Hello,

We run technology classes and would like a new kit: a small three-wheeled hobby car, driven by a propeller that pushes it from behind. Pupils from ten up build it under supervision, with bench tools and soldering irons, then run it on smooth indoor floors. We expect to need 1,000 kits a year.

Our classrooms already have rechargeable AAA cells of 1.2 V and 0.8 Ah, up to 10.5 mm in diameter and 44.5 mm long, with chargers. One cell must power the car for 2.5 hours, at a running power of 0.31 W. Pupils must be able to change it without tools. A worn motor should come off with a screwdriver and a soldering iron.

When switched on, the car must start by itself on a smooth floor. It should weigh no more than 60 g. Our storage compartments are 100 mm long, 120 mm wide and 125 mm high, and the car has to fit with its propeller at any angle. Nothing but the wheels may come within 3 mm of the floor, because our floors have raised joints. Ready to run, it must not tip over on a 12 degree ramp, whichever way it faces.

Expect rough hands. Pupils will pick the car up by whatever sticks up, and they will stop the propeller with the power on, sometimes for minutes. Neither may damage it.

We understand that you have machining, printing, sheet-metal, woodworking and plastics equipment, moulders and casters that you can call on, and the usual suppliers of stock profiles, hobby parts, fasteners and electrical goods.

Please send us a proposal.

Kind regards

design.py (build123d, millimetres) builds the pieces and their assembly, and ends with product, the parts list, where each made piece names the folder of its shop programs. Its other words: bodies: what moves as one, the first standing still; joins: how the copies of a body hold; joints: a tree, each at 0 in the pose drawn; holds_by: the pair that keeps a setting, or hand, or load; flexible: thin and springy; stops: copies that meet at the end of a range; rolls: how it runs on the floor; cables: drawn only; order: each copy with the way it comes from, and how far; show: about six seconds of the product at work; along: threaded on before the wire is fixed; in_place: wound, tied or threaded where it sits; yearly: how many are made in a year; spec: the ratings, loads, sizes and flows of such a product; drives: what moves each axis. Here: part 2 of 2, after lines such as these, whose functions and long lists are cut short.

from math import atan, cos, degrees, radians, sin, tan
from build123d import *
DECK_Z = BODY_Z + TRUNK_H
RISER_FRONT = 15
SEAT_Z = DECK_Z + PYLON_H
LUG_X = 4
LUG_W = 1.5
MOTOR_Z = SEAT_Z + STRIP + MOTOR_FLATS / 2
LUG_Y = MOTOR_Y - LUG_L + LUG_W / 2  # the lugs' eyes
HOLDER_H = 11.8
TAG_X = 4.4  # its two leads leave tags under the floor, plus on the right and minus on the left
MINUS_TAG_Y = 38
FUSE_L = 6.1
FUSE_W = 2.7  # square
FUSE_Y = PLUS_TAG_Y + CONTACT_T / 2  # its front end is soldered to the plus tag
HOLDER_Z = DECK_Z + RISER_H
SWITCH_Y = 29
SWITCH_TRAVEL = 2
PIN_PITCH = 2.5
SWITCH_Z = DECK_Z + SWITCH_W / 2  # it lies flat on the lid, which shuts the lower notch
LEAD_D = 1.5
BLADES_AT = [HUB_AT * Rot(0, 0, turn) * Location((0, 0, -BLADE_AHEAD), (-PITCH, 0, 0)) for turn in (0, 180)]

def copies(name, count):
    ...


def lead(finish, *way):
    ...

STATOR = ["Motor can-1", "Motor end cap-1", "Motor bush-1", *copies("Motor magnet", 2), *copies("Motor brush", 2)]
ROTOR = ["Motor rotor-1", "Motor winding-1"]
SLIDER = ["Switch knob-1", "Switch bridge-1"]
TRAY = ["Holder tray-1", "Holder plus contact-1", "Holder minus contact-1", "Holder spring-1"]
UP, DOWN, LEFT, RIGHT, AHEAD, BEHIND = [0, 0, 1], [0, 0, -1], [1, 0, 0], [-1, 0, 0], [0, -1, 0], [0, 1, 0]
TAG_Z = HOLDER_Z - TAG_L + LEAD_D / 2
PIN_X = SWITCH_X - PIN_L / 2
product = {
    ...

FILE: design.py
    # One rail: the AAA cell, 1.2 V, 0.26 A running, on soldered 26 AWG leads.
    # Plus tag, fuse, the holder's red lead, middle pin of the switch, bridge, rear pin, red lead, right motor lug; left lug, the holder's black lead, minus tag, spring.
    # The switch is the only control and cuts the motor; there is no driver, encoder, brake or sensor.
    # The loop's 2.86 ohm limit a start or stall to 0.42 A, and to 0.49 A on a fresh cell at 1.4 V; the switch is rated at 0.5 A. A blocked motor takes 0.46 W and warms by about 38 K.
    "cables": [
        lead("red pvc", ((-TAG_X, FUSE_Y + FUSE_L, HOLDER_Z - FUSE_W / 2), (-0.1, 1, 0)), ((-5, 5.5, TAG_Z - 0.5), (0.1, 1, -0.15)), ((0, RISER_FRONT - 3.3, DECK_Z + 1.1), (1, 0.15, 0)),
             ((5.6, RISER_FRONT + 3.3, DECK_Z + 1.9), (0, 1, 0.25)), ((4.7, 24.5, SWITCH_Z + 1.3), (0, 1, 0)), ((PIN_X - 1, SWITCH_Y, SWITCH_Z + LEAD_D / 3), (0.1, 1, -0.4))),
        lead("red pvc", ((PIN_X, SWITCH_Y + PIN_PITCH, SWITCH_Z), (-0.2, 1, -0.2)), ((3, 37.5, DECK_Z + 1), (-0.7, 1, 0)), ((-1.5, 42.8, HOLDER_Z + 1.3), (-0.3, 0.35, 1)),
             ((-3.3, 43, HOLDER_Z + HOLDER_H), (-0.35, -0.2, 1)), ((-6.2, 41.2, SEAT_Z - 3.5), (-0.1, 0, 1)), ((-5.3, 43.6, SEAT_Z + 2), (0.35, 1, 1)),
             ((-LUG_X, LUG_Y, MOTOR_Z - LUG_W / 2), (0.4, 0.7, 1))),
        lead("black pvc", ((LUG_X, LUG_Y, MOTOR_Z - LUG_W / 2), (0.1, -1, -0.85)), ((4.2, 41.3, SEAT_Z - 2), (0.1, -0.15, -1)), ((6.6, 44.6, HOLDER_Z + HOLDER_H + 1.5), (0.25, 0.65, -1)),
             ((7.5, 47.6, HOLDER_Z + 6), (0.05, -0.05, -1)), ((6.6, 43, HOLDER_Z - 0.2), (-0.35, -1, -0.4)), ((TAG_X, MINUS_TAG_Y, TAG_Z), (-0.5, -1, 0))),
    ],
    "order": [
        {"put": ["Chassis-1"]},  # each axle hole gets a dab of silicone grease with PTFE, which PVC bears
        *[{"group": name, "steps": [{"put": [disc]}, {"put": [band], "in_place": "opened"}]}  # stretched over the flange
          for name, disc, band in zip(("front wheel", "left wheel", "right wheel"), copies("Wheel", 3), copies("Tyre", 3))],
        # Every press ends on the axle, never on the chassis: a collar's hollow punch bottoms on the axle's end, and a flat one leaves a rear wheel flush with it.
        {"group": "rear axle", "steps": [
            {"put": ["Rear axle-1"]},
            {"put": ["Collar-3"], "from": LEFT, "travel": 18},
            {"put": ["@left wheel"], "from": LEFT, "travel": 10},
        ]},
        {"put": ["@rear axle"], "from": LEFT, "travel": 45},
        {"put": ["Collar-4"], "from": RIGHT, "travel": 18},
        {"put": ["@right wheel"], "from": RIGHT, "travel": 10},
        {"group": "front axle", "steps": [{"put": ["Front axle-1"]}, {"put": ["Collar-1"], "from": LEFT, "travel": 8}]},
        # A forked anvil reaches in at the open nose, backs the front wheel's hub on the centre line, and stops the axle's far end.
        {"put": ["@front wheel"], "from": AHEAD, "travel": 25},
        {"put": ["@front axle"], "from": LEFT, "travel": 35},
        {"put": ["Collar-2"], "from": RIGHT, "travel": 8},
        {"group": "deck", "steps": [
            {"put": ["Lid-1"]},
            {"put": ["Pylon-1"], "from": UP, "travel": 20},
            {"put": ["Short screw-1", "Short screw-2"], "from": DOWN, "travel": 12},
            {"put": copies("Lock nut", 2), "path": [[0, 0, 4], [0, 20, 0]]},
            {"put": ["Seat block-1"], "path": [[0, 0, -5], [0, 20, 0]]},
            {"put": ["Motor seat-1"], "from": UP, "travel": 10},
            {"put": ["Short screw-3"], "from": UP, "travel": 12},  # its thread is sealed with a locking varnish that PVC bears
        ]},
        {"put": ["@deck"], "from": UP, "travel": 20},
        {"group": "supply", "steps": [
            {"put": ["Riser-1"]},
            {"put": TRAY, "from": UP, "travel": 10},
            {"put": ["Short screw-4"], "from": UP, "travel": 20},
            {"put": ["Fuse-1"], "from": DOWN, "travel": 10},
        ]},
        # Both red leads are soldered to the loose switch. The holder waits beside the deck on about 33 mm of its lead while the switch is held down dry and glued at its ends.
        {"put": ["Switch frame-1", "Switch base-1", *copies("Switch pin", 3), *SLIDER], "from": UP, "travel": 10},
        {"put": copies("Glue bead", 2), "from": UP, "travel": 10},  # laid from a glue gun, on the ends only, away from the notches and the knob's window
        {"put": ["@supply"], "from": UP, "travel": 10},  # the screw's tip finds the hole in the lid and places it
        {"put": copies("Eye", 2), "from": AHEAD, "travel": 10},
        {"group": "propeller", "steps": [
            {"put": ["Propeller hub-1"]},
            *[{"put": [strip], "from": list(Plane(place).y_dir), "travel": 14} for strip, place in zip(copies("Propeller blade", 2), BLADES_AT)],
        ]},
        {"group": "motor", "steps": [  # the shaft's far end stands on a pin; the hub pushes the bush home and stops flush with the shaft
            {"put": [*STATOR, *ROTOR]},
            {"put": ["Hub bush-1"], "from": BEHIND, "travel": 8},
            {"put": ["@propeller"], "from": BEHIND, "travel": 15},
        ]},
        {"put": ["@motor"], "from": UP, "travel": 15},
        {"put": copies("Solder joint", 2), "in_place": "poured"},  # the leads are hooked through the lugs' eyes and soldered
        {"put": ["Cell-1"], "from": UP, "travel": 15},
    ],
    "show": [
        {"move": {"switch": SWITCH_TRAVEL}, "seconds": 0.6},
        {"move": {"propeller": 720, "roll": 15}, "seconds": 1, "steady": True},
        {"move": {"propeller": 4320, "roll": 200}, "seconds": 3, "steady": True},
        {"move": {"switch": 0, "propeller": 4680, "roll": 220}, "seconds": 0.4, "steady": True},
        {"move": {"propeller": 5040, "roll": 240}, "seconds": 1},
    ],
    # The cell is the counterweight of motor and propeller: with it the car stands on a slope of 16 degrees, without it on 4.
    "spec": {"grams": 50, "volts": 1.2, "watts": 0.31, "run_hours": 2.5},
}
